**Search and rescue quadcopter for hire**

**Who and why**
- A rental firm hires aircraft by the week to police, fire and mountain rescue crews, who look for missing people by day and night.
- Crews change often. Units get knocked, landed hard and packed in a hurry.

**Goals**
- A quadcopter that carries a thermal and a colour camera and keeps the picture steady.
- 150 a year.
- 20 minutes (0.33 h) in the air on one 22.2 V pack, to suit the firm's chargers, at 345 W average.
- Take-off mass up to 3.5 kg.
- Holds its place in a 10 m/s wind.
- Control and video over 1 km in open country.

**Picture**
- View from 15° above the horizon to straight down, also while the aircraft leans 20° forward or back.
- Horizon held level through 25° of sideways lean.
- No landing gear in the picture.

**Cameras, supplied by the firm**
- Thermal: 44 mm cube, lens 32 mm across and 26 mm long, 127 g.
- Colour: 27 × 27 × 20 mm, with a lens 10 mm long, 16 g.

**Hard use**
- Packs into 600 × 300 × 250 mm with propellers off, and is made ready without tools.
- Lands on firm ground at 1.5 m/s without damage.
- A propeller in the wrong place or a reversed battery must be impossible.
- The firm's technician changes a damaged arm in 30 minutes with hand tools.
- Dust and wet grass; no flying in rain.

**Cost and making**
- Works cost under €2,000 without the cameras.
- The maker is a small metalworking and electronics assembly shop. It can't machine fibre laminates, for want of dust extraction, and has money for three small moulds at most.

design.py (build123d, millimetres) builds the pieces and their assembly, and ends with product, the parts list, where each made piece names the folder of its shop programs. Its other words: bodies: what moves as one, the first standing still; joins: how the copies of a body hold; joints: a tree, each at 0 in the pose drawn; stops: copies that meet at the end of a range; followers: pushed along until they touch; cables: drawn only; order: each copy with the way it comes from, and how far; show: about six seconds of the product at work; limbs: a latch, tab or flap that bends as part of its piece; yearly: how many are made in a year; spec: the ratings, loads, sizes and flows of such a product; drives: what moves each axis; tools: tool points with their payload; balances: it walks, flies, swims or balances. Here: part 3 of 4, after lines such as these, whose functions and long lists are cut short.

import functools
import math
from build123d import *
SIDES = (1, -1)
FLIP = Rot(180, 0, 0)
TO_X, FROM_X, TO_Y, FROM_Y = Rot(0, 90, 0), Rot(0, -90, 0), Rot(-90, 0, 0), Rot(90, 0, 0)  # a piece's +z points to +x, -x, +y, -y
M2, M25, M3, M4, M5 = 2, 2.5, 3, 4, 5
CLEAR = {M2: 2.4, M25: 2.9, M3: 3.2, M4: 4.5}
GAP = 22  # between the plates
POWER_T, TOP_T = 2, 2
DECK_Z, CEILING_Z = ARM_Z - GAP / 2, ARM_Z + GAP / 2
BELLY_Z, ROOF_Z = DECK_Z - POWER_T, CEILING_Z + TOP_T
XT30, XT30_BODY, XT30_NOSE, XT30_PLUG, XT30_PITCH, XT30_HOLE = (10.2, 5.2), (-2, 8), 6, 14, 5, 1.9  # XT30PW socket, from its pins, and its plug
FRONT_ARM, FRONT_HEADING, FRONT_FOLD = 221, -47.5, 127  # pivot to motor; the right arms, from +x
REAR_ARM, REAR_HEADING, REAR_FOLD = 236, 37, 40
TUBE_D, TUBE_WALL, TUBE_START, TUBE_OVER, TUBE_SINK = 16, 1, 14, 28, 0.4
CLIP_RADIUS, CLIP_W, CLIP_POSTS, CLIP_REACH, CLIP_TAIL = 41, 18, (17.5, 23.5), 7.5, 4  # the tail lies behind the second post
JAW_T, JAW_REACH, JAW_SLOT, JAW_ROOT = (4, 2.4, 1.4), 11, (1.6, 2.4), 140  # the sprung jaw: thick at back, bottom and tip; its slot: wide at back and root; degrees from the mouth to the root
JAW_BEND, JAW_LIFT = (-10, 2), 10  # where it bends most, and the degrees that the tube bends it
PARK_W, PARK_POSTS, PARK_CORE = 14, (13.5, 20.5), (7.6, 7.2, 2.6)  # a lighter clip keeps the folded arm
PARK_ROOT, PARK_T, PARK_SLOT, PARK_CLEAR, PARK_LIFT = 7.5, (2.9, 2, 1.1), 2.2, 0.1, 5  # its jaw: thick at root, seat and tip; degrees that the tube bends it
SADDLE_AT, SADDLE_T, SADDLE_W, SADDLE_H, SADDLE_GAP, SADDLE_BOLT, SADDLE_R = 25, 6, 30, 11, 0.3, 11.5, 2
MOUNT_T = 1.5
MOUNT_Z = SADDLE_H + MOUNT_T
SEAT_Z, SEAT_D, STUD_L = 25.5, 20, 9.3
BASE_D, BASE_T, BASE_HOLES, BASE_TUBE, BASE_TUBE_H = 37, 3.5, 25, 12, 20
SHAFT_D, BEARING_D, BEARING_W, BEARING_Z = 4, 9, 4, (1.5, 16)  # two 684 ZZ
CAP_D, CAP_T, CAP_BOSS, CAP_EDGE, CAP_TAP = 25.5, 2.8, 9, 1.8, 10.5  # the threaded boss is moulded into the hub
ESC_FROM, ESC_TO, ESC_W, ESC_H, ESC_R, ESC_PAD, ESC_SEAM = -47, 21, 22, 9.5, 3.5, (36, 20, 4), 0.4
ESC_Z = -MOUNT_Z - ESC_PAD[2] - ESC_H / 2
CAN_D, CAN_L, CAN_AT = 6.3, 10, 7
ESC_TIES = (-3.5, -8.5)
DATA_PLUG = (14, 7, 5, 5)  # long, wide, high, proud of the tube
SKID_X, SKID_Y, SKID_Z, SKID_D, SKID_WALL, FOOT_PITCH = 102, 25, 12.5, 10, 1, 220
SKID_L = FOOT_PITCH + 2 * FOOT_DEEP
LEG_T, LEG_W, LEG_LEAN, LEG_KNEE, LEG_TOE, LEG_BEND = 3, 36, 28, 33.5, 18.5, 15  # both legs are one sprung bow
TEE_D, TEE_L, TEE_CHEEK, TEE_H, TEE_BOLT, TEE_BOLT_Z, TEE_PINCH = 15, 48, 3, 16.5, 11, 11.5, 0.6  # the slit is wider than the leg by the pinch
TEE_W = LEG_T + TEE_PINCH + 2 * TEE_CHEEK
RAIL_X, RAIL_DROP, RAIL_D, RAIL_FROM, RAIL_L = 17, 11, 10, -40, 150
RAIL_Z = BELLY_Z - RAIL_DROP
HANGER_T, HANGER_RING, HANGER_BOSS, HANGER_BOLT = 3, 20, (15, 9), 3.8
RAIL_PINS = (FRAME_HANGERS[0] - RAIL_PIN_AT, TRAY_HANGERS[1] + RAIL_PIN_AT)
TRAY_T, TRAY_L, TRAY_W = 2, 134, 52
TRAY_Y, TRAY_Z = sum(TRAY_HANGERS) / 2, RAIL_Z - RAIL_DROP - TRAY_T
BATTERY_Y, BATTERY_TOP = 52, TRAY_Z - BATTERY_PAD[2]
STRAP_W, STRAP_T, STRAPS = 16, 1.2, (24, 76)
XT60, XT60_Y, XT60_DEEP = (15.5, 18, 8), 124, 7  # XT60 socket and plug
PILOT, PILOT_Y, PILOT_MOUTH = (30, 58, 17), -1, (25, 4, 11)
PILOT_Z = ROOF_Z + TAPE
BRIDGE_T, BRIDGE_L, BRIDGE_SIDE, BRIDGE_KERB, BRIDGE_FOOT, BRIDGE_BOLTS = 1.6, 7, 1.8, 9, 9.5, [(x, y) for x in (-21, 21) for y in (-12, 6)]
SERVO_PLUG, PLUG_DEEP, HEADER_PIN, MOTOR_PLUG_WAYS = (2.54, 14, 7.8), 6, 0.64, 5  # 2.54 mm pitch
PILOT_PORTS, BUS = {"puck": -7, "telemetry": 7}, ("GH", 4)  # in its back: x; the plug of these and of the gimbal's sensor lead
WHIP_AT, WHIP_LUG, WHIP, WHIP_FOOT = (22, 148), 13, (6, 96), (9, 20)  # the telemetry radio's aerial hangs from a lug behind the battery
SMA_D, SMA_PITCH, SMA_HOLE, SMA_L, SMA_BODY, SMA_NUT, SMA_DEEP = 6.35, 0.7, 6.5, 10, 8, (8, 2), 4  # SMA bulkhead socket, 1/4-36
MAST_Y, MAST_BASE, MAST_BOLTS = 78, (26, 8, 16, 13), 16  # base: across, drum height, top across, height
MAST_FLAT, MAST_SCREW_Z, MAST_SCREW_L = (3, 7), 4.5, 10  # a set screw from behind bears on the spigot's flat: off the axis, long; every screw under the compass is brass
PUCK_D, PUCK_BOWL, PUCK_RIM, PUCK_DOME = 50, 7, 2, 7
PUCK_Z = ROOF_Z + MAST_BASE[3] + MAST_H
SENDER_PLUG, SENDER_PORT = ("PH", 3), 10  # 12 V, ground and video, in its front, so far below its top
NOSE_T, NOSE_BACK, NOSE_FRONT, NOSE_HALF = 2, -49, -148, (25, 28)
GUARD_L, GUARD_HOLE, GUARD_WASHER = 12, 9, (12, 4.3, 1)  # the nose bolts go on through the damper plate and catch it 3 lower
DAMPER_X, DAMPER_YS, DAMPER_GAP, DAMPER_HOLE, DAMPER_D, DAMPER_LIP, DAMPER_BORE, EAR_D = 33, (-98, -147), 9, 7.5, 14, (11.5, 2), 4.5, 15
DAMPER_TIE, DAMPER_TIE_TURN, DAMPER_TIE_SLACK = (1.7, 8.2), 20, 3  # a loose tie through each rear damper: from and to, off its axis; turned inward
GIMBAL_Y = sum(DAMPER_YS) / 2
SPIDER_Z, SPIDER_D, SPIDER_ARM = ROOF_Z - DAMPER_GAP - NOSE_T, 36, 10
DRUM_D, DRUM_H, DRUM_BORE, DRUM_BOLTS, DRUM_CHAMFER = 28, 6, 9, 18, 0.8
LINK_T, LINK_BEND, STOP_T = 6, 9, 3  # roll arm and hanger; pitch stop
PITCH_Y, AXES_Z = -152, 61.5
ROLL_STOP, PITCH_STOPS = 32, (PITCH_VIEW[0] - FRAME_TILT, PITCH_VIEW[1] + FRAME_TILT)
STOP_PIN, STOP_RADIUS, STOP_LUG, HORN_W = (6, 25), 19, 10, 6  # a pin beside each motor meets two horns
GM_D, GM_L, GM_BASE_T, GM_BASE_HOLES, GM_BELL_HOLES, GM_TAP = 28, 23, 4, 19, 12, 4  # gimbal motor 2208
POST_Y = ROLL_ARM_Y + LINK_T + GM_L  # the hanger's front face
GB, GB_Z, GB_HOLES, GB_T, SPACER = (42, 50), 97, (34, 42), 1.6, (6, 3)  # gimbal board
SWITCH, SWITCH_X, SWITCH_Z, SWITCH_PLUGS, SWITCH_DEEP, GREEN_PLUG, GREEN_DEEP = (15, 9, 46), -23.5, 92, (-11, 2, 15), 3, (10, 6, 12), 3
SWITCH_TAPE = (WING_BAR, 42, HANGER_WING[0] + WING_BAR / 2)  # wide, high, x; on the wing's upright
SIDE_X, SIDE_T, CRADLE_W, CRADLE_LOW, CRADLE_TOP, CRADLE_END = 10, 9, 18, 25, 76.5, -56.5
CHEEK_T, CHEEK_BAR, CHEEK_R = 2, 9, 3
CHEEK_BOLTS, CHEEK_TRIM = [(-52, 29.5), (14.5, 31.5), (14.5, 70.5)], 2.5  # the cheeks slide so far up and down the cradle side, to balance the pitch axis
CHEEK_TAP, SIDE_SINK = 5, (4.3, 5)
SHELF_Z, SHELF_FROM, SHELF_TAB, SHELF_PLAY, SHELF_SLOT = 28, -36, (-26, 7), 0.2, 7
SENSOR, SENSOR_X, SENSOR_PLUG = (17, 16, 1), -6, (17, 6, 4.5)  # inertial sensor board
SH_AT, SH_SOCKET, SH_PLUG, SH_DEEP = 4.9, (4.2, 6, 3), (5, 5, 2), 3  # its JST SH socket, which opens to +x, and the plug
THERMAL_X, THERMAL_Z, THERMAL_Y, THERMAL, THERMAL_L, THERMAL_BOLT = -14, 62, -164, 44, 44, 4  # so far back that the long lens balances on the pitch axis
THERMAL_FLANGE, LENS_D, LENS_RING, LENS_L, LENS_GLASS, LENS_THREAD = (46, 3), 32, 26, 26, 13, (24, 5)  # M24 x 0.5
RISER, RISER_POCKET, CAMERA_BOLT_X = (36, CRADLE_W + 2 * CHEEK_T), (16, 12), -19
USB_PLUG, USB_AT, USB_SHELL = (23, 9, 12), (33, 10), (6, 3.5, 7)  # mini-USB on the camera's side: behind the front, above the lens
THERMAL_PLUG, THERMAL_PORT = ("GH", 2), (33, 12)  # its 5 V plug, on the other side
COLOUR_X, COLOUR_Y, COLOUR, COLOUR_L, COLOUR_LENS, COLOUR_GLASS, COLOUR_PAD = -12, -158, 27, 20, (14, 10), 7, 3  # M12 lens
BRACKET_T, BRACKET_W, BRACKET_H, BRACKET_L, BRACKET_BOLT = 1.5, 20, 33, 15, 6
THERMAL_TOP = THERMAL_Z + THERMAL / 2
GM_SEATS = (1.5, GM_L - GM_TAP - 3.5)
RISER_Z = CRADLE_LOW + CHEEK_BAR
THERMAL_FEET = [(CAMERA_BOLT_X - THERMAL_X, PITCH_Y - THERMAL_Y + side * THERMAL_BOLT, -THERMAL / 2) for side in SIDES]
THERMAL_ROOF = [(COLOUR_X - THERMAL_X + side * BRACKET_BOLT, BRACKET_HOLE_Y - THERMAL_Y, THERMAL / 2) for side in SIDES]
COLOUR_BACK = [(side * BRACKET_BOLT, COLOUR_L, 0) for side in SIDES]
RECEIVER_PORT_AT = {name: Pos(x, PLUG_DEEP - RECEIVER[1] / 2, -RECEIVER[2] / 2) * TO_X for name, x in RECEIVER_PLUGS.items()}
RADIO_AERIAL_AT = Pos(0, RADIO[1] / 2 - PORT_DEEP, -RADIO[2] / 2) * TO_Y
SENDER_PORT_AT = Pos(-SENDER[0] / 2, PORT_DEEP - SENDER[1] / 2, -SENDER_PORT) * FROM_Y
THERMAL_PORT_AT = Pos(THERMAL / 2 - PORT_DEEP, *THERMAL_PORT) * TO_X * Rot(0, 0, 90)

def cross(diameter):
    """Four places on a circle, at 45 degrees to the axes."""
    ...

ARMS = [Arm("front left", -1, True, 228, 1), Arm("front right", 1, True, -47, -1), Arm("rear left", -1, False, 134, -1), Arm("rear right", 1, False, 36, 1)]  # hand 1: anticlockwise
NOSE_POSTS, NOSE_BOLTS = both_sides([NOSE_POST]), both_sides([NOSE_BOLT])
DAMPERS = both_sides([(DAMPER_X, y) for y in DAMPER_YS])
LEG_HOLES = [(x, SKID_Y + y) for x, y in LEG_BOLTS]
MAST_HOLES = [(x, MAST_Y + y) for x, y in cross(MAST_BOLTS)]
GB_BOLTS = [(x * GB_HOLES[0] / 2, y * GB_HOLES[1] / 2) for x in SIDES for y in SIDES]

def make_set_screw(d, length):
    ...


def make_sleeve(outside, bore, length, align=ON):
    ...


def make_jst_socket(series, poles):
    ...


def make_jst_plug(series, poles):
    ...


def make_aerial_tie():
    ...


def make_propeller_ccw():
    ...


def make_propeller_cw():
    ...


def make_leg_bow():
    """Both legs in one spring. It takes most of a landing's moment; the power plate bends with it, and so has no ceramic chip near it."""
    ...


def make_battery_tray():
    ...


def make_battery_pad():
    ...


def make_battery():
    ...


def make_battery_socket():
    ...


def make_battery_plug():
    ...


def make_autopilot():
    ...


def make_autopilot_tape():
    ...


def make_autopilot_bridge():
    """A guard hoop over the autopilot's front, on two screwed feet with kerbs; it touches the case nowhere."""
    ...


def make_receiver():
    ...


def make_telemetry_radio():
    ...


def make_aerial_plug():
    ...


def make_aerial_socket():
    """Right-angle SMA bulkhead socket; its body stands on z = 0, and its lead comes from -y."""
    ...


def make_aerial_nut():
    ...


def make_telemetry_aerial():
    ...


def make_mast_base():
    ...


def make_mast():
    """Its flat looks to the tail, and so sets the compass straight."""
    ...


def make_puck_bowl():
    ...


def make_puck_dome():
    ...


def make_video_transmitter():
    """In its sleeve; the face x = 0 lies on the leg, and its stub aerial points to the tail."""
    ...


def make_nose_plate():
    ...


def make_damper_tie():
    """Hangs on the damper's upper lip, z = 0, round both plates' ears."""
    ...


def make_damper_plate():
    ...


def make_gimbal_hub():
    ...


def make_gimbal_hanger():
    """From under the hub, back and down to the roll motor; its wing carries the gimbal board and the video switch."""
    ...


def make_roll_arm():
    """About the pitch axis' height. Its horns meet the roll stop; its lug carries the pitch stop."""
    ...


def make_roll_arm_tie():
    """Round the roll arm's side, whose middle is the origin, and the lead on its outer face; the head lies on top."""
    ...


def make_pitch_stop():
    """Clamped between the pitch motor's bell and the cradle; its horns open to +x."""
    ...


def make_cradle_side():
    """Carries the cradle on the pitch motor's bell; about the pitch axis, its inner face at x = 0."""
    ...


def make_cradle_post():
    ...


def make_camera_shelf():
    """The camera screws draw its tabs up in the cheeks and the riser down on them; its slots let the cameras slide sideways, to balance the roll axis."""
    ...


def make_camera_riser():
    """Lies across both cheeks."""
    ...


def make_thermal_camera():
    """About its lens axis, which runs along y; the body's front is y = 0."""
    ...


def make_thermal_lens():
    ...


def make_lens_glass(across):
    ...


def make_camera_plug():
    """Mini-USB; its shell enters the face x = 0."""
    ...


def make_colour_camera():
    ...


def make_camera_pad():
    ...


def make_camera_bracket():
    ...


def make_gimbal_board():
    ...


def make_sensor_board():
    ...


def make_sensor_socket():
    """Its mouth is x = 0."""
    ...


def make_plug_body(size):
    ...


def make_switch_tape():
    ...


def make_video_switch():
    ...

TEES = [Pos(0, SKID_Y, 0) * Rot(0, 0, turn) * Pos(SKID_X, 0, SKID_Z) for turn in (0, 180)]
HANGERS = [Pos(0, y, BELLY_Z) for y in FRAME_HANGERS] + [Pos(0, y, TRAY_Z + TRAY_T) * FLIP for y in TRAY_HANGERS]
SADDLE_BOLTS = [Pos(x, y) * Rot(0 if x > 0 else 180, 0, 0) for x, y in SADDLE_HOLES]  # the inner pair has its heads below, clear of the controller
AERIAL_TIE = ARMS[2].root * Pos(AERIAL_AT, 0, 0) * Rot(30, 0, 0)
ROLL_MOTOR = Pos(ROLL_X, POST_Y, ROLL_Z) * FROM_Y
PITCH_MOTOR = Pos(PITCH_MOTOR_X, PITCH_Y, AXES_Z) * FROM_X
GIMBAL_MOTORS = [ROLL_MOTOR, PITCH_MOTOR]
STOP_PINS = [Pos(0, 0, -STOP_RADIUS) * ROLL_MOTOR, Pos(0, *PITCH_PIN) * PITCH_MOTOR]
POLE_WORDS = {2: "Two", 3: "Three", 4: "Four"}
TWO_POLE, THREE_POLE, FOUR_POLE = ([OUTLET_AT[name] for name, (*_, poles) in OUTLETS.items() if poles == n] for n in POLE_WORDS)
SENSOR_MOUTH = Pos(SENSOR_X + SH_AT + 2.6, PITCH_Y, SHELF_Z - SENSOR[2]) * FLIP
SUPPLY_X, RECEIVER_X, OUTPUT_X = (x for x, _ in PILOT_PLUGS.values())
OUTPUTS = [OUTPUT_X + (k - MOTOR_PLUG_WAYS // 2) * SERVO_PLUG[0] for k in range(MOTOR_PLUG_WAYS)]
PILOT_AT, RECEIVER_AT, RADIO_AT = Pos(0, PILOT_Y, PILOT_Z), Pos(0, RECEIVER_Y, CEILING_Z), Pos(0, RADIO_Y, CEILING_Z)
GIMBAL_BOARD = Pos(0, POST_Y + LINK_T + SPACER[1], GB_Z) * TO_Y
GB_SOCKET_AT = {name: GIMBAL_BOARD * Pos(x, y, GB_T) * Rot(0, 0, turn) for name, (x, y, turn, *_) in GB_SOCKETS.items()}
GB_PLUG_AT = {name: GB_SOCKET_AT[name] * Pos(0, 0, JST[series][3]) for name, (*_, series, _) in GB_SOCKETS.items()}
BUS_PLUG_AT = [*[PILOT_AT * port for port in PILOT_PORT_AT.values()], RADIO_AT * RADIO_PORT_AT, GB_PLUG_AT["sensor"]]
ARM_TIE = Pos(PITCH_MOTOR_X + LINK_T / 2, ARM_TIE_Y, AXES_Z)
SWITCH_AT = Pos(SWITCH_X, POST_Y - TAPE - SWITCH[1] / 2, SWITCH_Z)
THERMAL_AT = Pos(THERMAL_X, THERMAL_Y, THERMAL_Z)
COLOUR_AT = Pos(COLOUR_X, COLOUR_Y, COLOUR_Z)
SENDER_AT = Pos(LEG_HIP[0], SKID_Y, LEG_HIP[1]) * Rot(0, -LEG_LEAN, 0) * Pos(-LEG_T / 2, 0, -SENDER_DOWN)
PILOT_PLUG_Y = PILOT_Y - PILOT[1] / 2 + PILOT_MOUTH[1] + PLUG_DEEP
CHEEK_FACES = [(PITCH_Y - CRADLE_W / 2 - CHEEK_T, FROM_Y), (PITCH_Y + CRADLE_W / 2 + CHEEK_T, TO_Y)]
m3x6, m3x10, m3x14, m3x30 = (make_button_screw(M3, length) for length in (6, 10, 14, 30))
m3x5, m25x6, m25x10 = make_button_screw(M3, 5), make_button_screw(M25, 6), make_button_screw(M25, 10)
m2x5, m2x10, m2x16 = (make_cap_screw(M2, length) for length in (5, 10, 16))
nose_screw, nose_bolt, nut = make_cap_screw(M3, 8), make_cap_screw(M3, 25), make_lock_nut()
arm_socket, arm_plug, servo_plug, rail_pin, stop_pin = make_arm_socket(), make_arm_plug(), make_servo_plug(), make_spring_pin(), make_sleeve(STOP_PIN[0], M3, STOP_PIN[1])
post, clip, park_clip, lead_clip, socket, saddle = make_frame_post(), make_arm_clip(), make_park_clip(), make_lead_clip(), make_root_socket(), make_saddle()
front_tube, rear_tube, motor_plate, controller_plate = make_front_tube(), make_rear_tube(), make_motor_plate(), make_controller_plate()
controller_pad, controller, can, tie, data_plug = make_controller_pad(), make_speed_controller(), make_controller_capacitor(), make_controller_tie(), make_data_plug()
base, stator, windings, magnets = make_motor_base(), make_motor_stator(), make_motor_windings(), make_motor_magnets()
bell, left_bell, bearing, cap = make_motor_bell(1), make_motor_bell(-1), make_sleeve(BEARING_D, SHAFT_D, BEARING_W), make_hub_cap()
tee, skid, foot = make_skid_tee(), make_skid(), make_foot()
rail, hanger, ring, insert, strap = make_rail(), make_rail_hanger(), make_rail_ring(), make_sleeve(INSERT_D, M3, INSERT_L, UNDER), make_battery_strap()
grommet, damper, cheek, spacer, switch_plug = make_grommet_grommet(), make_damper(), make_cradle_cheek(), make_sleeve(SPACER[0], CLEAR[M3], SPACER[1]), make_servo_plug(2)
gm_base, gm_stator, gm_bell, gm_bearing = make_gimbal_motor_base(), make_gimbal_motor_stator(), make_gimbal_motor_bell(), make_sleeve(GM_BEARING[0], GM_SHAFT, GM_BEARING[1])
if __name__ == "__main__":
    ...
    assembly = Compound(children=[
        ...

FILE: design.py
        *[arm.tip * Pos(SADDLE_AT, 0, 0) * Rot(turn, 0, 0) * saddle for arm in ARMS for turn in (0, 180)],  # Outer saddle
        *[arm.tip * Pos(-SADDLE_AT, 0, 0) * Rot(turn, 0, 0) * saddle for arm in ARMS for turn in (0, 180)],  # Inner saddle
        *[arm.tip * Pos(0, 0, SADDLE_H) * motor_plate for arm in ARMS],  # Motor plate
        *[arm.tip * Pos(0, 0, -MOUNT_Z) * controller_plate for arm in ARMS],  # Controller plate
        *[arm.tip * place * Pos(0, 0, MOUNT_Z) * m3x30 for arm in ARMS for place in SADDLE_BOLTS],  # Saddle bolt
        *[arm.tip * place * Pos(0, 0, -MOUNT_Z) * FLIP * nut for arm in ARMS for place in SADDLE_BOLTS],  # Saddle nut
        *[arm.tip * Pos(0, 0, -MOUNT_Z - ESC_PAD[2]) * controller_pad for arm in ARMS],  # Controller pad
        *[arm.tip * Pos(0, 0, ESC_Z) * controller for arm in ARMS],  # Speed controller
        *[arm.tip * Pos(ESC_TO, side * CAN_AT, ESC_Z) * TO_X * can for arm in ARMS for side in SIDES],  # Controller capacitor
        *[arm.tip * Pos(x, 0, 0) * Rot(0, 0, 90 - 90 * arm.side) * tie for arm in ARMS for x in ESC_TIES],  # Controller tie
        *[arm.tip * Pos(TUBE_OVER + DATA_PLUG[3], 0, 0) * data_plug for arm in ARMS],  # Data plug
        AERIAL_TIE * make_aerial_tie(),  # Aerial tie-1
        *[arm.motor * base for arm in ARMS],  # Motor base
        *[arm.motor * stator for arm in ARMS],  # Motor stator
        *[arm.motor * windings for arm in ARMS],  # Motor windings
        *[arm.motor * Pos(0, 0, z) * bearing for arm in ARMS for z in BEARING_Z],  # Motor bearing
        *[arm.rotor * bell for arm in ARMS if arm.hand > 0],  # Motor bell
        *[arm.rotor * left_bell for arm in ARMS if arm.hand < 0],  # Left-hand motor bell
        *[arm.rotor * magnets for arm in ARMS],  # Motor magnets
        *[arm.motor * Pos(x, y, -MOUNT_T) * FLIP * m3x5 for arm in ARMS for x, y in cross(BASE_HOLES)],  # Motor screw
        *[arm.rotor * Pos(0, 0, SEAT_Z) * make_propeller_ccw() for arm in ARMS if arm.hand > 0],  # Propeller CCW
        *[arm.rotor * Pos(0, 0, SEAT_Z) * make_propeller_cw() for arm in ARMS if arm.hand < 0],  # Propeller CW
        *[arm.rotor * Pos(0, 0, SEAT_Z) * cap for arm in ARMS if arm.hand > 0],  # Hub cap
        *[arm.rotor * Pos(0, 0, SEAT_Z) * cap for arm in ARMS if arm.hand < 0],  # Left-hand hub cap
        Pos(0, SKID_Y, 0) * make_leg_bow(),  # Leg bow-1
        *[Pos(x, y, DECK_Z) * m3x10 for x, y in LEG_HOLES],  # Leg bolt
        *[Pos(x, y, BELLY_Z - LEG_T) * FLIP * nut for x, y in LEG_HOLES],  # Leg nut
        *[place * tee for place in TEES],  # Skid tee
        *[place * Pos(TEE_W / 2, side * TEE_BOLT, TEE_BOLT_Z) * TO_X * m3x14 for place in TEES for side in SIDES],  # Tee bolt
        *[place * Pos(-TEE_W / 2, side * TEE_BOLT, TEE_BOLT_Z) * FROM_X * nut for place in TEES for side in SIDES],  # Tee nut
        *[place * Pos(0, -SKID_L / 2, 0) * TO_Y * skid for place in TEES],  # Skid
        *[Pos(x * SKID_X, SKID_Y + y * FOOT_PITCH / 2, SKID_Z) * Rot(90 * y, 0, 0) * foot for x in SIDES for y in SIDES],  # Foot
        *[Pos(side * RAIL_X, RAIL_FROM, RAIL_Z) * TO_Y * rail for side in SIDES],  # Rail
        *[Pos(side * RAIL_X, y, RAIL_Z) * TO_X * rail_pin for side in SIDES for y in RAIL_PINS],  # Rail pin
        *[place * hanger for place in HANGERS],  # Rail hanger
        *[place * Pos(side * RAIL_X, 0, -RAIL_DROP) * TO_Y * ring for place in HANGERS for side in SIDES],  # Rail ring
        *[place * Pos(side * HANGER_BOLT, 0, 0) * insert for place in HANGERS for side in SIDES],  # Hanger insert
        *[place * Pos(side * HANGER_BOLT, 0, t) * m3x6 for place, t in zip(HANGERS, (POWER_T, POWER_T, TRAY_T, TRAY_T)) for side in SIDES],  # Hanger screw
        Pos(0, TRAY_Y, TRAY_Z) * make_battery_tray(),  # Battery tray-1
        Pos(0, TRAY_Y, BATTERY_TOP) * make_battery_pad(),  # Battery pad-1
        Pos(0, BATTERY_Y, BATTERY_TOP) * make_battery(),  # Battery-1
        *[Pos(0, y, TRAY_Z + TRAY_T) * strap for y in STRAPS],  # Battery strap
        Pos(0, XT60_Y, DECK_Z + XT60[2] / 2) * make_battery_socket(),  # Battery socket-1
        Pos(0, XT60_Y + XT60[1] / 2, DECK_Z + XT60[2] / 2) * make_battery_plug(),  # Battery plug-1
        Pos(0, PILOT_Y, ROOF_Z) * make_autopilot_tape(),  # Autopilot tape-1
        PILOT_AT * make_autopilot(),  # Autopilot-1
        Pos(0, 0, ROOF_Z) * make_autopilot_bridge(),  # Autopilot bridge-1

        *[Pos(x, y, ROOF_Z + BRIDGE_T) * m3x10 for x, y in BRIDGE_BOLTS],  # Bridge bolt
        *[Pos(x, y, CEILING_Z) * FLIP * nut for x, y in BRIDGE_BOLTS],  # Bridge nut
        Pos(SUPPLY_X, PILOT_PLUG_Y, PILOT_Z + PILOT[2] / 2) * servo_plug,  # Supply plug-1
        *[Pos(x, PILOT_PLUG_Y, PILOT_Z + PILOT[2] / 2) * servo_plug for x in OUTPUTS],  # Output plug
        Pos(RECEIVER_X, PILOT_PLUG_Y, PILOT_Z + PILOT[2] / 2) * servo_plug,  # Input plug-1
        RECEIVER_AT * make_receiver(),  # Receiver-1
        *[RECEIVER_AT * port * servo_plug for port in RECEIVER_PORT_AT.values()],  # Receiver plug
        RADIO_AT * make_telemetry_radio(),  # Telemetry radio-1
        RADIO_AT * RADIO_AERIAL_AT * make_aerial_plug(),  # Aerial plug-1
        *[place * make_jst_plug(*BUS) for place in BUS_PLUG_AT],  # Bus plug
        Pos(*WHIP_AT, DECK_Z) * make_aerial_socket(),  # Aerial socket-1
        Pos(*WHIP_AT, BELLY_Z) * FLIP * make_aerial_nut(),  # Aerial nut-1
        Pos(*WHIP_AT, DECK_Z - SMA_L + SMA_DEEP) * FLIP * make_telemetry_aerial(),  # Telemetry aerial-1
        Pos(0, MAST_Y, ROOF_Z) * make_mast_base(),  # Mast base-1
        *[Pos(x, y, CEILING_Z) * FLIP * m25x6 for x, y in MAST_HOLES],  # Mast base screw
        Pos(0, MAST_Y, ROOF_Z + MAST_BASE[3]) * make_mast(),  # Mast-1
        Pos(0, MAST_Y + MAST_FLAT[0] + MAST_SCREW_L, ROOF_Z + MAST_SCREW_Z) * TO_Y * make_set_screw(M3, MAST_SCREW_L),  # Mast screw-1
        Pos(0, MAST_Y, PUCK_Z) * make_puck_bowl(),  # Puck bowl-1
        Pos(0, MAST_Y, PUCK_Z + PUCK_BOWL) * make_puck_dome(),  # Puck dome-1
        SENDER_AT * make_video_transmitter(),  # Video transmitter-1
        SENDER_AT * SENDER_PORT_AT * make_jst_plug(*SENDER_PLUG),  # Transmitter plug-1
        Pos(0, 0, ROOF_Z) * make_nose_plate(),  # Nose plate-1
        *[Pos(x, y, ROOF_Z + NOSE_T) * nose_screw for x, y in NOSE_POSTS],  # Nose screw
        *[Pos(x, y, ROOF_Z + NOSE_T) * nose_bolt for x, y in NOSE_BOLTS],  # Nose bolt
        *[Pos(x, y, CEILING_Z - GUARD_L) * make_sleeve(SPACER[0], CLEAR[M3], GUARD_L) for x, y in NOSE_BOLTS],  # Guard spacer
        *[Pos(x, y, CEILING_Z - GUARD_L) * FLIP * make_sleeve(*GUARD_WASHER) for x, y in NOSE_BOLTS],  # Guard washer
        *[Pos(x, y, CEILING_Z - GUARD_L - GUARD_WASHER[2]) * FLIP * nut for x, y in NOSE_BOLTS],  # Nose nut
        *[Pos(x, y, SPIDER_Z + NOSE_T) * damper for x, y in DAMPERS],  # Damper
        *[Pos(side * DAMPER_X, DAMPER_YS[0], ROOF_Z + NOSE_T + DAMPER_LIP[1]) * Rot(0, 0, 90 + side * DAMPER_TIE_TURN) * make_damper_tie() for side in SIDES],  # Damper tie
        Pos(0, GIMBAL_Y, SPIDER_Z) * make_damper_plate(),  # Damper plate-1
        Pos(0, GIMBAL_Y, SPIDER_Z + NOSE_T) * make_gimbal_hub(),  # Gimbal hub-1
        *[Pos(x, GIMBAL_Y + y, SPIDER_Z - LINK_T) * FLIP * m3x14 for x, y in cross(DRUM_BOLTS)],  # Hub screw
        Pos(0, 0, 0) * make_gimbal_hanger(),  # Gimbal hanger-1
        GIMBAL_BOARD * make_gimbal_board(),  # Gimbal board-1
        *[GIMBAL_BOARD * Pos(x, y, -SPACER[1]) * spacer for x, y in GB_BOLTS],  # Board spacer
        *[GIMBAL_BOARD * Pos(x, y, GB_T) * m3x10 for x, y in GB_BOLTS],  # Board screw
        GB_SOCKET_AT["supply"] * make_jst_socket("XH", 2),  # Gimbal supply socket-1
        GB_PLUG_AT["supply"] * make_jst_plug("XH", 2),  # Gimbal supply plug-1
        GB_SOCKET_AT["command"] * make_jst_socket("GH", 2),  # Command socket-1
        GB_PLUG_AT["command"] * make_jst_plug("GH", 2),  # Command plug-1
        GB_SOCKET_AT["sensor"] * make_jst_socket(*BUS),  # Bus socket-1
        *[GB_SOCKET_AT[name] * make_jst_socket("PH", 3) for name in ("roll", "pitch")],  # Phase socket
        *[GB_PLUG_AT[name] * make_jst_plug("PH", 3) for name in ("roll", "pitch")],  # Phase plug
        Pos(SWITCH_TAPE[2], POST_Y, SWITCH_Z) * FROM_Y * make_switch_tape(),  # Switch tape-1
        SWITCH_AT * make_video_switch(),  # Video switch-1
        *[SWITCH_AT * Pos(SWITCH_DEEP - SWITCH[0] / 2, 0, z) * Rot(0, 0, -90) * switch_plug for z in SWITCH_PLUGS],  # Switch plug
        SWITCH_AT * Pos(1, 0, SWITCH[2] / 2 - GREEN_DEEP) * make_plug_body(GREEN_PLUG),  # Switch supply plug-1
        *[place * gm_base for place in GIMBAL_MOTORS],  # Gimbal motor base
        *[place * gm_stator for place in GIMBAL_MOTORS],  # Gimbal motor stator
        *[place * Pos(0, 0, z) * gm_bearing for place in GIMBAL_MOTORS for z in GM_SEATS],  # Gimbal motor bearing
        *[place * gm_bell for place in GIMBAL_MOTORS],  # Gimbal motor bell
        *[place * Pos(x, y, -LINK_T) * FLIP * m25x10 for place in GIMBAL_MOTORS for x, y in cross(GM_BASE_HOLES)],  # Gimbal motor screw
        Pos(0, 0, AXES_Z) * make_roll_arm(),  # Roll arm-1
        *[ROLL_MOTOR * Pos(x, y, GM_L + LINK_T) * m2x10 for x, y in cross(GM_BELL_HOLES)],  # Roll arm screw
        ARM_TIE * make_roll_arm_tie(),  # Roll arm tie-1
        *[place * stop_pin for place in STOP_PINS],  # Stop pin
        *[place * Pos(0, 0, -LINK_T) * FLIP * m3x14 for place in STOP_PINS],  # Stop screw
        Plane.YZ.offset(SIDE_X + SIDE_T).location * Pos(PITCH_Y, AXES_Z) * make_pitch_stop(),  # Pitch stop-1
        Pos(SIDE_X, PITCH_Y, AXES_Z) * make_cradle_side(),  # Cradle side-1
        *[PITCH_MOTOR * Pos(x, y, GM_L + STOP_T + SIDE_T - SIDE_SINK[1]) * m2x10 for x, y in cross(GM_BELL_HOLES)],  # Cradle side screw
        *[Pos(0, y, 0) * FROM_Y * cheek for y in (PITCH_Y - CRADLE_W / 2, PITCH_Y + CRADLE_W / 2 + CHEEK_T)],  # Cradle cheek
        Pos(CHEEK_BOLTS[0][0], PITCH_Y - CRADLE_W / 2, CHEEK_BOLTS[0][1]) * TO_Y * make_cradle_post(),  # Cradle post-1
        *[Pos(x, y, z) * turn * m25x6 for y, turn in CHEEK_FACES for x, z in CHEEK_BOLTS],  # Cheek screw
        Pos(0, PITCH_Y, SHELF_Z) * make_camera_shelf(),  # Camera shelf-1
        Pos(THERMAL_X, PITCH_Y, RISER_Z) * make_camera_riser(),  # Camera riser-1
        *[Pos(CAMERA_BOLT_X, PITCH_Y + side * THERMAL_BOLT, SHELF_Z) * FLIP * m2x16 for side in SIDES],  # Camera screw
        Pos(SENSOR_X, PITCH_Y, SHELF_Z) * FLIP * make_sensor_board(),  # Sensor board-1
        SENSOR_MOUTH * make_sensor_socket(),  # Sensor socket-1
        SENSOR_MOUTH * Pos(SH_PLUG[0] / 2 - SH_DEEP, 0, (SH_SOCKET[2] - SH_PLUG[2]) / 2) * make_plug_body(SH_PLUG),  # Sensor board plug-1
        Pos(SIDE_X + SENSOR_PLUG[0] / 2 + 1, PITCH_Y, CRADLE_LOW) * FLIP * make_plug_body(SENSOR_PLUG),  # Sensor plug-1
        THERMAL_AT * make_thermal_camera(),  # Thermal camera-1
        THERMAL_AT * Pos(0, -THERMAL_FLANGE[1], 0) * FROM_Y * make_thermal_lens(),  # Thermal lens-1
        THERMAL_AT * Pos(0, 5 - LENS_L, 0) * FROM_Y * make_lens_glass(LENS_GLASS),  # Thermal glass-1
        THERMAL_AT * Pos(-THERMAL / 2, *USB_AT) * make_camera_plug(),  # Camera plug-1
        THERMAL_AT * THERMAL_PORT_AT * make_jst_plug(*THERMAL_PLUG),  # Camera supply plug-1
        Pos(COLOUR_X, 0, 0) * make_camera_bracket(),  # Camera bracket-1
        Pos(COLOUR_X, COLOUR_Y + COLOUR_L / 2 - 1, THERMAL_TOP) * make_camera_pad(),  # Camera pad-1
        COLOUR_AT * make_colour_camera(),  # Colour camera-1
        COLOUR_AT * Pos(0, 2.5 - COLOUR_LENS[1], 0) * FROM_Y * make_lens_glass(COLOUR_GLASS),  # Colour glass-1
        *[THERMAL_AT * Pos(x, y, z + BRACKET_T) * m2x5 for x, y, z in THERMAL_ROOF],  # Bracket screw
        *[COLOUR_AT * Pos(x, y + BRACKET_T, z) * TO_Y * m2x5 for x, y, z in COLOUR_BACK],  # Bracket screw
    ])


# ---------------------------------------------------------------- the product
def copies(name, *numbers):
    return [f"{name}-{n}" for n in numbers]


def every(name, count):
    return copies(name, *range(1, count + 1))


def share(name, k, each=1):
    """The copies of a piece that belong to arm, motor or leg number k, counted from 0."""
    return copies(name, *range(k * each + 1, (k + 1) * each + 1))


def spot(place, x=0, y=0, z=0):
    return [round(v, 3) for v in (place * Pos(x, y, z)).position]


def way(place, x=0, y=0, z=0):
    return [round(b - a, 4) for a, b in zip(place.position, (place * Pos(x, y, z)).position)]


def made(folder, material, finish, **more):
    return {"folder": folder, "material": material, "finish": finish, **more}


def unit(name, material, finish, grams, **more):
    return {"bought": name, "material": material, "finish": finish, "grams": grams, **more}


def screw(name, finish="black zinc steel"):
    return {"bought": name, "finish": finish}


def tapped(d, pitch, starts, run):
    return [{"male": False, "d": d, "pitch": pitch, "from": list(start), "to": [a + b for a, b in zip(start, run)]} for start in starts]


BAR, SHEET, NYLON = "aluminium 6061-T6", "aluminium 5052-H32", "PA12"
BLACK, DARK, GREY, PLASTIC, RUBBER = "#2a292d anodised aluminium", "#48464b anodised aluminium", "#a5a3ad anodised aluminium", "#27262a plastic", "black rubber"
MOTOR = "brushless outrunner motor 3510, 350 KV, 25.2 V 20 A, 21 N thrust, M5 stud handed to its rotation"
STUD = {"male": True, "d": M5, "pitch": 0.8, "from": [0, 0, SEAT_Z], "to": [0, 0, SEAT_Z + STUD_L]}
RIGHT_PROPELLER, LEFT_PROPELLER = (f"self-tightening propeller 13.5 x 4.5, balanced, {turn}, with captive M5 {hand}-hand lock nut" for turn, hand in (("anticlockwise", "right"), ("clockwise", "left")))
SMA = "SMA bulkhead socket, right-angle, with its nut, on a coaxial lead"
GIMBAL_MOTOR = "brushless gimbal motor 2208, 12 ohm between leads, 12 V 1 A, 0.05 N m, hollow shaft"
CONTROLLER = "brushless speed controller 6S 26 V 20 A, sine drive with active braking"
THERMAL_CAMERA = "thermal camera 640 x 512, 13 mm lens, 5 V 1.2 W"
COLOUR_CAMERA = "low-light colour camera, M12 lens, 5 V 0.7 W"
PUCK = "satellite receiver and compass puck, 5 V 0.4 W"

PIECES = {
    "Power plate": made("power_plate", "FR4", "#38363c plastic"),
    "Top plate": made("top_plate", "FR4", "#55535b plastic"),
    "Frame post": made("frame_post", "brass C360", "brass"),
    "Arm clip": made("arm_clip", "acetal (POM)", PLASTIC),
    "Park clip": made("park_clip", "acetal (POM)", PLASTIC),
    "Root socket": made("root_socket", NYLON, PLASTIC),
    "Outer saddle": made("saddle", BAR, "#c8966e anodised aluminium"),
    "Inner saddle": made("saddle", BAR, BLACK),
    "Motor plate": made("motor_plate", SHEET, BLACK),
    "Controller plate": made("controller_plate", SHEET, BLACK),
    "Controller pad": made("controller_pad", "foam", "black foam"),
    "Leg bow": made("leg_bow", "aluminium 7075-T6", DARK),
    "Skid tee": made("skid_tee", NYLON, PLASTIC),
    "Skid": made("skid", BAR, BLACK),
    "Foot": made("foot", "rubber EPDM", RUBBER),
    "Rail": made("rail", BAR, BLACK),
    "Rail hanger": made("rail_hanger", NYLON, PLASTIC),
    "Battery tray": made("battery_tray", SHEET, BLACK),
    "Battery pad": made("battery_pad", "foam", "black foam"),
    "Autopilot tape": made("autopilot_tape", "foam", "black foam"),
    "Autopilot bridge": made("autopilot_bridge", NYLON, PLASTIC),
    "Mast base": made("mast_base", BAR, GREY),
    "Mast": made("mast", BAR, BLACK),
    "Nose plate": made("nose_plate", SHEET, GREY),
    "Damper plate": made("damper_plate", SHEET, DARK),
    "Gimbal hub": made("gimbal_hub", BAR, BLACK),
    "Gimbal hanger": made("gimbal_hanger", SHEET, BLACK),
    "Gimbal board": made("gimbal_board", "FR4", "#222126 plastic"),
    "Switch tape": made("switch_tape", "foam", "black foam"),
    "Roll arm": made("roll_arm", SHEET, DARK),
    "Pitch stop": made("pitch_stop", SHEET, BLACK),
    "Cradle side": made("cradle_side", BAR, DARK),
    "Cradle cheek": made("cradle_cheek", SHEET, DARK),
    "Cradle post": made("cradle_post", BAR, DARK),
    "Camera shelf": made("camera_shelf", SHEET, GREY),
    "Camera riser": made("camera_riser", NYLON, PLASTIC),
    "Camera bracket": made("camera_bracket", SHEET, GREY),
    "Camera pad": made("camera_pad", "foam", "white foam"),
    "Sensor board": made("sensor_board", "FR4", "#1f6b35 plastic"),
    **{name: unit(f"carbon tube 16 x 14, twill, cut to {length + TUBE_OVER - TUBE_START}", "carbon fibre", "#302f33 plastic", grams) for name, length, grams in (("Front tube", FRONT_ARM, 17), ("Rear tube", REAR_ARM, 18))},
    "Propeller CCW": unit(RIGHT_PROPELLER, "PA6-GF30", "#5c5a64 plastic", 20),
    "Propeller CW": unit(LEFT_PROPELLER, "PA6-GF30", "#5c5a64 plastic", 20),
    "Hub cap": unit(RIGHT_PROPELLER, "aluminium", DARK, 4.5, threads=tapped(M5, 0.8, [(0, 0, 0)], (0, 0, CAP_TAP))),
    "Left-hand hub cap": unit(LEFT_PROPELLER, "aluminium", DARK, 4.5, threads=tapped(M5, 0.8, [(0, 0, 0)], (0, 0, CAP_TAP))),
    "Motor base": unit(MOTOR, "aluminium", BLACK, 13, threads=tapped(M3, 0.5, [(x, y, 0) for x, y in cross(BASE_HOLES)], (0, 0, BASE_T))),
    "Motor stator": unit(MOTOR, "silicon steel", "steel", 26),
    "Motor windings": unit(MOTOR, "copper", "copper", 21),
    "Motor bearing": unit(MOTOR, "steel", "steel", 1),
    "Motor bell": unit(MOTOR, "aluminium and steel", "#35333a anodised aluminium", 32, threads=[STUD]),
    "Left-hand motor bell": unit(MOTOR, "aluminium and steel", "#35333a anodised aluminium", 32, threads=[STUD]),  # M5 left-hand; a listed thread has no hand
    "Motor magnets": unit(MOTOR, "neodymium", "nickel", 12),
    "Speed controller": unit(CONTROLLER, "circuit board in a case", "#6f6668 plastic", 24),
    "Controller capacitor": unit(CONTROLLER, "aluminium", "aluminium", 0.8),
    "Data plug": unit("two-pole data plug, keyed", "nylon", "#2f8a3a plastic", 0.6),
    "Controller tie": unit("cable tie 2.5 x 160, nylon, 80 N", "pa66", PLASTIC, 0.3, flexible=True),
    **{name: unit("cable tie 2.5 x 100, nylon, 80 N", "pa66", PLASTIC, 0.3, flexible=True) for name in ("Aerial tie", "Damper tie", "Roll arm tie")},
    "Lead clip": unit("self-adhesive cable clip for two 2.4 mm leads", "pa66", PLASTIC, 0.2),
    "Grommet": unit("rubber grommet for a 12 mm hole, 12 x 8, 2 mm panel", "rubber", RUBBER, 0.95, flexible=True),
    "Rail ring": unit("rubber damping ring for a 10 mm payload rail, 14 mm eye, 3 mm wall", "rubber", RUBBER, 1.2),
    "Battery": unit("lithium polymer flight pack 6S 22.2 V 6 Ah 25 C, with its own balancer, thermistor and 100 A short-circuit protection", "lithium polymer", "#1d1d22 plastic", 850),
    "Battery strap": unit("hook-and-loop battery strap 16 x 300", "fabric", "black fabric", 4),
    "Battery socket": unit("XT60PW board socket, keyed, 60 A", "nylon and brass", "#e2b51c plastic", 4),
    "Battery plug": unit("XT60 battery plug, keyed, 60 A", "nylon and brass", "#e2b51c plastic", 4),
    "Arm socket": unit("XT30PW board socket, keyed, 15 A", "nylon and brass", "#e2b51c plastic", 1.5),
    "Arm plug": unit("XT30 plug, keyed, 15 A", "nylon and brass", "#e2b51c plastic", 1.2),
    **{f"{word}-pole {part}": unit(f"JST XH {part}, {poles} poles, keyed, 3 A", "nylon", "white plastic", 0.1 * poles) for poles, word in POLE_WORDS.items() for part in ("socket", "plug")},
    **{f"{word} {part}": unit(f"JST {series} {part}, {poles} poles, keyed, {amps} A", "nylon", "white plastic", grams) for part in ("socket", "plug")
       for word, series, poles, amps, grams in (("Gimbal supply", "XH", 2, 3, 0.2), ("Phase", "PH", 3, 2, 0.2), ("Command", "GH", 2, 1, 0.1), ("Bus", *BUS, 1, 0.15))},
    "Transmitter plug": unit("JST PH plug, 3 poles, keyed, 2 A", "nylon", "white plastic", 0.2),
    "Camera supply plug": unit("JST GH plug, 2 poles, keyed, 1 A", "nylon", "white plastic", 0.1),
    "Aerial plug": unit("MMCX plug, straight, crimped on the coaxial lead", "brass", "brass", 0.4),
    "Rail pin": unit("slotted spring pin ISO 8752 2 x 16, heavy duty, 2.82 kN", "spring steel", "oiled spring steel", 0.24, flexible=True),
    "Autopilot": unit("multirotor autopilot with gyros, accelerometers and barometer, 5 V 1.5 W", "circuit boards in a case", "#f08a24 plastic", 30),
    **{name: unit("servo plug 1 x 3, 2.54 mm pitch, keyed", "nylon", PLASTIC, 0.4) for name in ("Supply plug", "Input plug", "Output plug", "Receiver plug")},
    "Receiver": unit("radio control receiver 2.4 GHz, 8 channels, 5 V 0.5 W", "circuit board in a case", PLASTIC, 12),
    "Telemetry radio": unit("telemetry radio 915 MHz, 5 V 0.5 W", "circuit board in a case", PLASTIC, 14),
    "Aerial socket": unit(SMA, "brass", "brass", 5, threads=[{"male": True, "d": SMA_D, "pitch": SMA_PITCH, "from": [0, 0, 0], "to": [0, 0, -SMA_L]}]),
    "Aerial nut": unit(SMA, "brass", "brass", 0.4, threads=tapped(SMA_D, SMA_PITCH, [(0, 0, 0)], (0, 0, SMA_NUT[1]))),
    "Telemetry aerial": unit("whip aerial 915 MHz, quarter wave, SMA", "wire in a plastic sleeve", PLASTIC, 7, threads=tapped(SMA_D, SMA_PITCH, [(0, 0, 0)], (0, 0, SMA_DEEP))),
    "Puck bowl": unit(PUCK, "ABS", "#8d8b93 plastic", 17),
    "Puck dome": unit(PUCK, "ABS", "#f2eff0 plastic", 10),
    "Video transmitter": unit("video transmitter 5.8 GHz with stub aerial, 12 V 3 W", "circuit board and heat sink in a sleeve", "#37343a plastic", 40),
    "Video switch": unit("two-input video switch, set by a servo channel, 5 V 0.2 W", "circuit board in a case", "#2b2f3a plastic", 12),
    "Switch plug": unit("servo plug block 2 x 3, 2.54 mm pitch, keyed", "nylon", PLASTIC, 0.8),
    "Switch supply plug": unit("two-pole supply plug, keyed, 3 A", "nylon", "#3f9a35 plastic", 1),
    "Sensor plug": unit("four-pole inline plug, keyed", "nylon", PLASTIC, 0.6),
    "Sensor socket": unit("JST SH socket, 4 poles, side entry, keyed", "nylon", "white plastic", 0.1),
    "Sensor board plug": unit("JST SH plug, 4 poles, keyed", "nylon", "white plastic", 0.05),
    "Camera plug": unit("mini-USB plug, moulded on its lead", "PVC", "#3b393e plastic", 5),
    "Damper": unit("gimbal damper, 200 g, for 7.5 mm holes", "silicone", "#3a383d rubber", 1.6),
    "Gimbal motor base": unit(GIMBAL_MOTOR, "aluminium", BLACK, 7, threads=tapped(M25, 0.45, [(x, y, 0) for x, y in cross(GM_BASE_HOLES)], (0, 0, GM_BASE_T))),
    "Gimbal motor stator": unit(GIMBAL_MOTOR, "copper on silicon steel", "copper", 15),
    "Gimbal motor bearing": unit(GIMBAL_MOTOR, "steel", "steel", 0.6),
    "Gimbal motor bell": unit(GIMBAL_MOTOR, "aluminium and steel", BLACK, 16, threads=tapped(M2, 0.4, [(x, y, GM_L) for x, y in cross(GM_BELL_HOLES)], (0, 0, -GM_TAP))),
    "Thermal camera": unit(THERMAL_CAMERA, "magnesium", "#403e43 paint", 85, threads=tapped(M2, 0.4, THERMAL_FEET, (0, 0, 5)) + tapped(M2, 0.4, THERMAL_ROOF, (0, 0, -5))
                           + tapped(LENS_THREAD[0], 0.5, [(0, -THERMAL_FLANGE[1], 0)], (0, LENS_THREAD[1] + 1, 0))),
    "Thermal lens": unit(THERMAL_CAMERA, "aluminium", DARK, 40, threads=[{"male": True, "d": LENS_THREAD[0], "pitch": 0.5, "from": [0, 0, 0], "to": [0, 0, -LENS_THREAD[1]]}]),
    "Thermal glass": unit(THERMAL_CAMERA, "germanium", "#17151b paint", 1.7),
    "Colour camera": unit(COLOUR_CAMERA, "circuit board in a case", "#2e2d31 paint", 16, threads=tapped(M2, 0.4, COLOUR_BACK, (0, -5, 0))),
    "Colour glass": unit(COLOUR_CAMERA, "glass", "#17151b paint", 0.13),
    "Board spacer": unit("aluminium round spacer M3 x 3, plain, outside 6", "aluminium", "aluminium", 0.16),
    "Guard spacer": unit("aluminium round spacer M3 x 12, plain, outside 6", "aluminium", BLACK, 0.65),
    "Guard washer": unit("large or penny washer ISO7093 M4, 12 x 1, zinc steel", "mild steel", "black zinc steel", 0.77),
    "Stop pin": unit("aluminium round spacer M3 x 25, threaded, outside 6", "aluminium", BLACK, 1.4, threads=tapped(M3, 0.5, [(0, 0, 0)], (0, 0, STOP_PIN[1]))),
    "Hanger insert": {"bought": "INSERT M3x4"},
    **{name: screw("ISO7380 M3x6") for name in ("Belly screw", "Hanger screw")},
    "Roof screw": screw("ISO7380 M3x6", "brass"),
    "Saddle bolt": screw("ISO7380 M3x30", "stainless steel"),
    "Motor screw": screw("ISO7380 M3x5"),
    **{name: screw("ISO7380 M3x14") for name in ("Tee bolt", "Socket bolt", "Hub screw", "Stop screw")},
    **{name: screw("ISO7380 M3x10") for name in ("Leg bolt", "Board screw", "Bridge bolt")},
    "Cheek screw": screw("ISO7380 M2.5x6"),
    "Gimbal motor screw": screw("ISO7380 M2.5x10"),
    "Mast base screw": {**screw("ISO7380 M2.5x6", "brass"), "material": "brass"},
    "Nose screw": screw("ISO4762 M3x8"),
    "Nose bolt": screw("ISO4762 M3x25"),
    "Mast screw": {**screw("ISO4026 M3x10", "brass"), "material": "brass"},
    **{name: screw("ISO4762 M2x10") for name in ("Roll arm screw", "Cradle side screw")},
    "Camera screw": screw("ISO4762 M2x16"),
    "Bracket screw": screw("ISO4762 M2x5"),
    **{name: screw("ISO10511 M3") for name in ("Socket nut", "Saddle nut", "Leg nut", "Tee nut", "Bridge nut", "Nose nut")},
}

UP, DOWN, FRONT, BACK, LEFT, RIGHT = [0, 0, 1], [0, 0, -1], [0, -1, 0], [0, 1, 0], [-1, 0, 0], [1, 0, 0]
TUBES = ["Front tube-1", "Front tube-2", "Rear tube-1", "Rear tube-2"]
PROPELLERS = ["Propeller CCW-1", "Propeller CW-1", "Propeller CW-2", "Propeller CCW-2"]
BELLS = ["Motor bell-1", "Left-hand motor bell-1", "Left-hand motor bell-2", "Motor bell-2"]
CAPS = ["Hub cap-1", "Left-hand hub cap-1", "Left-hand hub cap-2", "Hub cap-2"]
BODIES, JOINTS, JOINS, STOPS, LIMBS, FOLLOWERS, DRIVES, ORDER = {"frame": ["Power plate-1"]}, [], [], [], [], [], [], []
OPEN_JAW = [[-CLIP_W, -TUBE_D / 2 - JAW_T[0] - JAW_SLOT[0] / 4, -GAP / 2], [CLIP_W, JAW_REACH + 1, JAW_BEND[1] * 0.75]]
PARK_JAW = [[-PARK_W, -PARK_ROOT, -GAP / 2], [PARK_W, CLIP_REACH + 1, PARK_T[0] + PARK_SLOT * 0.8 - GAP / 2]]
PARK_BEND = (-PARK_ROOT, PARK_CLEAR + (PARK_T[0] - GAP) / 2)


def put(names, side=None, travel=60, **more):
    return {"put": [names] if isinstance(names, str) else names, **({"from": side, "travel": travel} if side else {}), **more}


def group(name, *steps):
    return {"group": name, "steps": list(steps)}


for k, name in enumerate(every("Arm clip", len(ARMS)) + every("Park clip", len(ARMS))):
    posts = share("Frame post", k + len(ARMS) // 2, 2)
    JOINS += [[post_name, name, "press"] for post_name in posts]
    ORDER.append(group(f"clip {k + 1}", put(name), put(posts, UP)))

for k, arm in enumerate(ARMS):
    one = lambda name: f"{name}-{k + 1}"
    body, rotor, fold, tube = f"{arm.name} arm", f"{arm.name} rotor", f"{arm.name} fold", TUBES[k]
    stator_parts = [one("Motor base"), one("Motor stator"), one("Motor windings"), *share("Motor bearing", k, 2)]
    controller_parts = [one("Speed controller"), *share("Controller capacitor", k, 2)]
    saddles, ties = share("Outer saddle", k, 2) + share("Inner saddle", k, 2), share("Controller tie", k, 2)
    BODIES[body] = [tube, *map(one, ("Root socket", "Socket bolt", "Socket nut", "Motor plate", "Controller plate", "Controller pad", "Data plug")), *saddles, *ties, *stator_parts, *controller_parts,
                    *share("Saddle bolt", k, 4), *share("Saddle nut", k, 4), *share("Motor screw", k, 4)]
    BODIES[rotor] = [BELLS[k], one("Motor magnets"), PROPELLERS[k], CAPS[k]]
    JOINTS += [{"name": fold, "type": "hinge", "on": "frame", "moves": body, "at": spot(arm.root), "axis": [0, 0, arm.side], "range": [0, abs(arm.fold)], "holds_by": [f"{arm.name} open jaw", tube],
                **({"after": {f"{ARMS[k + 2].name} fold": REAR_FOLD}} if arm.front else {})},
               {"name": rotor, "type": "hinge", "on": body, "moves": rotor, "at": spot(arm.motor), "axis": [0, 0, arm.hand]}]
    DRIVES.append({"joint": rotor, "by": [one("Motor base"), BELLS[k]], "rated": 0.25, "peak": 0.4, "speed": 43800, "brake": False})
    for clip_name, place, angle, state, box, root, lift in ((one("Arm clip"), arm.open_clip, 0, "open", OPEN_JAW, JAW_BEND, JAW_LIFT), (one("Park clip"), arm.fold_clip, abs(arm.fold), "folded", PARK_JAW, PARK_BEND, PARK_LIFT)):
        jaw = f"{arm.name} {state} jaw"
        STOPS.append({"joint": fold, "at": angle, "between": [tube, clip_name]})
        LIMBS.append({"name": jaw, "of": clip_name, "box": box, "at": spot(place, 0, *root), "axis": way(place, -1), "range": [0, lift]})
        FOLLOWERS.append({"joint": jaw, "between": [jaw, tube], "toward": -1})
    JOINS += [[one("Data plug"), tube, "glue"],  # tucked in, with a dab of hot melt that a fingernail breaks
              *[[tube, one("Root socket"), how] for how in ("clamp", "glue")], [one("Lead clip"), "Power plate-1", "glue"], [one("Arm socket"), "Power plate-1", "solder"], [one("Arm plug"), one("Arm socket"), "press"],
              [one("Controller pad"), one("Controller plate"), "glue"], [one("Controller pad"), one("Speed controller"), "glue"],
              *[[name, held, "tie"] for name in ties for held in (one("Speed controller"), one("Controller plate"))]]
    inward, outward, bolts, nuts = way(arm.root, -1), way(arm.root, 1), share("Saddle bolt", k, 4), share("Saddle nut", k, 4)
    ORDER += [group(f"{arm.name} motor", put([*stator_parts, BELLS[k], one("Motor magnets")]), put(one("Motor plate"), DOWN), put(share("Motor screw", k, 4), DOWN)),
              group(body, put(tube), put(f"@clip {k + 1}", inward), put(one("Root socket"), inward), put(one("Socket nut"), [0, 0, -arm.side]), put(one("Socket bolt"), [0, 0, arm.side]), put(one("Frame post"), UP),
                    put(saddles[0::2], UP), put(saddles[1::2], DOWN), put(f"@{arm.name} motor", UP), put(one("Controller plate"), DOWN),
                    put(bolts[:2], UP, 80), put(nuts[:2], DOWN), put(bolts[2:], DOWN), put(nuts[2:], UP, 80), put(one("Controller pad"), DOWN), put(controller_parts, DOWN),
                    put(ties, in_place="tied"), put(one("Data plug"), outward))]
BODIES["rear left arm"].append("Aerial tie-1")

for k, side in enumerate(SIDES):
    one = lambda name: f"{name}-{k + 1}"
    feet = share("Foot", k, 2)
    JOINS += [[one("Skid tee"), one("Skid"), "clamp"], *[[name, one("Skid"), "press"] for name in feet]]
    ORDER.append(group(f"skid {k + 1}", put(one("Skid")), put(one("Skid tee"), FRONT, 160), put(feet[0], BACK), put(feet[1], FRONT)))
ORDER.append(group("legs", put("Leg bow-1"), *[step for k, side in enumerate(SIDES) for step in (
    put(f"@skid {k + 1}", DOWN), put(share("Tee bolt", k, 2), [side, 0, 0]), put(share("Tee nut", k, 2), [-side, 0, 0]))]))

for k in range(len(HANGERS)):
    name, rings = f"Rail hanger-{k + 1}", share("Rail ring", k, 2)
    JOINS += [*[[n, name, "press"] for n in share("Hanger insert", k, 2)], *[[n, name, "snap"] for n in rings], *[[n, f"Rail-{j + 1}", "press"] for j, n in enumerate(rings)]]  # the inserts are melted in
    ORDER.append(group(f"hanger {k + 1}", put(name), put(share("Hanger insert", k, 2), UP if k < 2 else DOWN), put(rings, FRONT)))

gimbal_stator = lambda k: [*share("Gimbal motor base", k), *share("Gimbal motor stator", k), *share("Gimbal motor bearing", k, 2)]
THERMAL_PARTS, COLOUR_PARTS = ["Thermal camera-1", "Thermal lens-1", "Thermal glass-1"], ["Colour camera-1", "Colour glass-1"]
BODIES["roll arm"] = ["Roll arm-1", "Gimbal motor bell-1", *every("Roll arm screw", 4), *gimbal_stator(1), *share("Gimbal motor screw", 1, 4), "Stop pin-2", "Stop screw-2", "Roll arm tie-1"]
BODIES["cradle"] = ["Cradle side-1", "Pitch stop-1", "Gimbal motor bell-2", *every("Cradle side screw", 4), *every("Cradle cheek", 2), "Cradle post-1", *every("Cheek screw", 6), "Camera shelf-1", "Camera riser-1",
                    *every("Camera screw", 2), "Sensor board-1", "Sensor socket-1", "Sensor board plug-1", "Sensor plug-1", *THERMAL_PARTS, *COLOUR_PARTS, "Camera plug-1", "Camera supply plug-1", "Camera bracket-1", "Camera pad-1", *every("Bracket screw", 4)]

JOINTS += [{"name": "gimbal roll", "type": "hinge", "on": "frame", "moves": "roll arm", "at": spot(ROLL_MOTOR), "axis": BACK, "range": [-ROLL_STOP, ROLL_STOP]},
           {"name": "gimbal pitch", "type": "hinge", "on": "roll arm", "moves": "cradle", "at": spot(PITCH_MOTOR), "axis": RIGHT, "range": list(PITCH_STOPS)}]
STOPS += [*[{"joint": "gimbal roll", "at": side * ROLL_STOP, "between": ["Roll arm-1", "Stop pin-1"]} for side in SIDES],
          *[{"joint": "gimbal pitch", "at": angle, "between": ["Pitch stop-1", "Stop pin-2"]} for angle in PITCH_STOPS]]
DRIVES += [{"joint": "gimbal roll", "by": ["Gimbal motor base-1", "Gimbal motor bell-1"], "rated": 0.04, "peak": 0.05, "speed": 120, "brake": False},
           {"joint": "gimbal pitch", "by": ["Gimbal motor base-2", "Gimbal motor bell-2"], "rated": 0.04, "peak": 0.05, "speed": 60, "brake": False}]

OUTPUT_PLUGS = every("Output plug", MOTOR_PLUG_WAYS)
PILOT_FRONT_PLUGS = ["Supply plug-1", "Input plug-1", *OUTPUT_PLUGS]
BOARD_SOCKETS = ["Gimbal supply socket-1", "Command socket-1", "Bus socket-1", *every("Phase socket", 2)]
BOARD_PLUGS = ["Gimbal supply plug-1", "Command plug-1", "Bus plug-4", *every("Phase plug", 2)]
OUTLET_SOCKETS, OUTLET_PLUGS = (every(f"Two-pole {part}", len(TWO_POLE)) + every(f"Three-pole {part}", len(THREE_POLE)) + every(f"Four-pole {part}", len(FOUR_POLE)) for part in ("socket", "plug"))
JOINS += [["Aerial tie-1", "Rear tube-1", "tie"], ["Battery socket-1", "Power plate-1", "solder"], ["Battery plug-1", "Battery socket-1", "press"], ["Battery pad-1", "Battery tray-1", "glue"],
          *[[strap_name, held, "tie"] for strap_name in every("Battery strap", 2) for held in ("Battery-1", "Battery tray-1")],
          ["Autopilot tape-1", "Top plate-1", "glue"], ["Autopilot-1", "Autopilot tape-1", "glue"], *[[name, "Autopilot-1", "press"] for name in (*PILOT_FRONT_PLUGS, *every("Bus plug", 2))],
          *[[name, "Receiver-1", "press"] for name in every("Receiver plug", 2)], *[[name, "Telemetry radio-1", "press"] for name in ("Bus plug-3", "Aerial plug-1")],
          ["Transmitter plug-1", "Video transmitter-1", "press"], ["Camera supply plug-1", "Thermal camera-1", "press"], ["Roll arm tie-1", "Roll arm-1", "tie"],
          *[[name, "Gimbal board-1", "solder"] for name in BOARD_SOCKETS], *[[plug_name, name, "press"] for plug_name, name in zip(BOARD_PLUGS, BOARD_SOCKETS)],
          *[[name, "Power plate-1", "snap"] for name in every("Grommet", 2)],
          *[[name, "Power plate-1", "solder"] for name in OUTLET_SOCKETS], *[[plug_name, name, "press"] for plug_name, name in zip(OUTLET_PLUGS, OUTLET_SOCKETS)],
          *[[name, f"Rail-{k + 1}", "press"] for k in range(2) for name in share("Rail pin", k, 2)], ["Sensor socket-1", "Sensor board-1", "solder"], ["Sensor board plug-1", "Sensor socket-1", "press"],
          ["Receiver-1", "Top plate-1", "glue"], ["Telemetry radio-1", "Top plate-1", "glue"], ["Puck bowl-1", "Mast-1", "glue"], ["Video transmitter-1", "Leg bow-1", "glue"],
          *[[name, plate, "snap"] for name in every("Damper", 4) for plate in ("Nose plate-1", "Damper plate-1")], ["Damper tie-1", "Damper-1", "tie"], ["Damper tie-2", "Damper-3", "tie"],
          ["Switch tape-1", "Gimbal hanger-1", "glue"], ["Video switch-1", "Switch tape-1", "glue"], *[[name, "Video switch-1", "press"] for name in (*every("Switch plug", 3), "Switch supply plug-1")],
          ["Sensor board-1", "Camera shelf-1", "glue"], ["Sensor plug-1", "Cradle side-1", "glue"], ["Camera plug-1", "Thermal camera-1", "press"], ["Camera pad-1", "Thermal camera-1", "glue"],
          ["Thermal glass-1", "Thermal lens-1", "glue"], ["Colour glass-1", "Colour camera-1", "glue"]]

ORDER += [
    group("rails", put(every("Rail", 2)), put("@hanger 2", BACK), put("@hanger 3", FRONT), put("@hanger 1", FRONT), put("@hanger 4", BACK), put(share("Rail pin", 0, 2), RIGHT), put(share("Rail pin", 1, 2), LEFT),
          put("Battery tray-1", DOWN), put(copies("Hanger screw", 5, 6, 7, 8), DOWN), put("Battery pad-1", DOWN)),
    group("nose", put("Nose plate-1"), put(every("Damper", 4), DOWN)),
    group("roof", put("Top plate-1"), put("Mast base-1", UP), put(every("Mast base screw", 4), DOWN), put("Autopilot tape-1", UP), put("Autopilot-1", UP),
          put("Autopilot bridge-1", UP), put(every("Bridge bolt", 4), UP), put(every("Bridge nut", 4), DOWN), put(["Receiver-1", "Telemetry radio-1"], DOWN),
          put(every("Receiver plug", 2), FRONT, 20), put("Bus plug-3", RIGHT, 20), put("Aerial plug-1", BACK, 10)),
    group("puck", put("Mast-1"), put(["Puck bowl-1", "Puck dome-1"], UP)),
    group("gimbal board", put("Gimbal board-1"), put(BOARD_SOCKETS, BACK)),
    group("colour camera", put(COLOUR_PARTS), put("Camera bracket-1", BACK), put(copies("Bracket screw", 3, 4), BACK)),
    group("cameras", put(THERMAL_PARTS), put("Camera riser-1", DOWN), put("Camera shelf-1", DOWN), put(every("Camera screw", 2), DOWN), put("Sensor board-1", DOWN), put("Sensor socket-1", DOWN), put("Sensor board plug-1", RIGHT),
          put("Camera pad-1", UP), put("@colour camera", UP), put(copies("Bracket screw", 1, 2), UP), put("Camera plug-1", LEFT)),
    group("cradle", put([*gimbal_stator(1), "Gimbal motor bell-2"]), put("Pitch stop-1", LEFT), put("Cradle side-1", LEFT), put(every("Cradle side screw", 4), LEFT), put("Cradle cheek-2", BACK), put("Cradle post-1", FRONT),
          put(copies("Cheek screw", 4, 5, 6), BACK), put("@cameras", FRONT, 90), put("Cradle cheek-1", FRONT), put(copies("Cheek screw", 1, 2, 3), FRONT), put("Sensor plug-1", DOWN)),
    group("roll arm", put([*gimbal_stator(0), "Gimbal motor bell-1"]), put("Roll arm-1", FRONT), put(every("Roll arm screw", 4), FRONT, 100), put("Stop pin-2", LEFT), put("Stop screw-2", RIGHT),
          put("@cradle", LEFT, 130), put(share("Gimbal motor screw", 1, 4), RIGHT)),
    group("gimbal", put("Damper plate-1"), put("Gimbal hub-1", UP), put("Gimbal hanger-1", DOWN), put(every("Hub screw", 4), DOWN, 120), put("Switch tape-1", FRONT), put("Video switch-1", FRONT), put(every("Switch plug", 3), LEFT),
          put("Switch supply plug-1", UP), put("Stop pin-1", FRONT), put("Stop screw-1", BACK),
          put("@roll arm", FRONT, 100), put(share("Gimbal motor screw", 0, 4), BACK), put(every("Board spacer", 4), BACK), put("@gimbal board", BACK), put(every("Board screw", 4), BACK),
          put(BOARD_PLUGS[2:], BACK, 15), put("Roll arm tie-1", in_place="tied")),
    put("Power plate-1"), put("Battery socket-1", UP), put([*every("Arm socket", 4), *OUTLET_SOCKETS], DOWN), put(every("Lead clip", 4), DOWN), put(every("Grommet", 2), UP), put("Aerial socket-1", UP), put("Aerial nut-1", DOWN),
    *[put(f"@clip {k}", UP) for k in (5, 6, 7, 8)], *[put(f"@{arm.name} arm", UP, 90) for arm in ARMS], put(copies("Frame post", 21, 22), UP), put(every("Belly screw", 22), DOWN), put("Aerial tie-1", in_place="tied"),
    *[put(f"Arm plug-{k + 1}", path=[way(arm.outlet, 0, XT30_NOSE + 0.5), [0, 0, -30]]) for k, arm in enumerate(ARMS)],
    put("@legs", DOWN, 150), put(every("Leg bolt", 4), UP), put(every("Leg nut", 4), DOWN, 140),
    put("@rails", DOWN, 150), put(copies("Hanger screw", 1, 2, 3, 4), UP), put("Video transmitter-1", DOWN, 130), put("Transmitter plug-1", FRONT, 15),
    put("@roof", UP, 90), put(every("Roof screw", 20), UP), put("@nose", UP), put(every("Nose screw", 2), UP),
    put("@puck", UP), put("Mast screw-1", BACK), put(every("Bus plug", 2), BACK, 15),  # the puck's lead goes in at the open flank and up through its slot
    put("@gimbal", path=[[0, 0, -5], [0, -130, 0]]), put(every("Nose bolt", 2), UP), *[put(every(name, 2), DOWN, 20) for name in ("Guard spacer", "Guard washer", "Nose nut")], put(every("Damper tie", 2), in_place="tied"),
    put(OUTLET_PLUGS, DOWN, 15), put(BOARD_PLUGS[:2], BACK, 8), put("Camera supply plug-1", RIGHT, 8), *[put(name, FRONT, 30) for name in PILOT_FRONT_PLUGS], put("Telemetry aerial-1", DOWN),
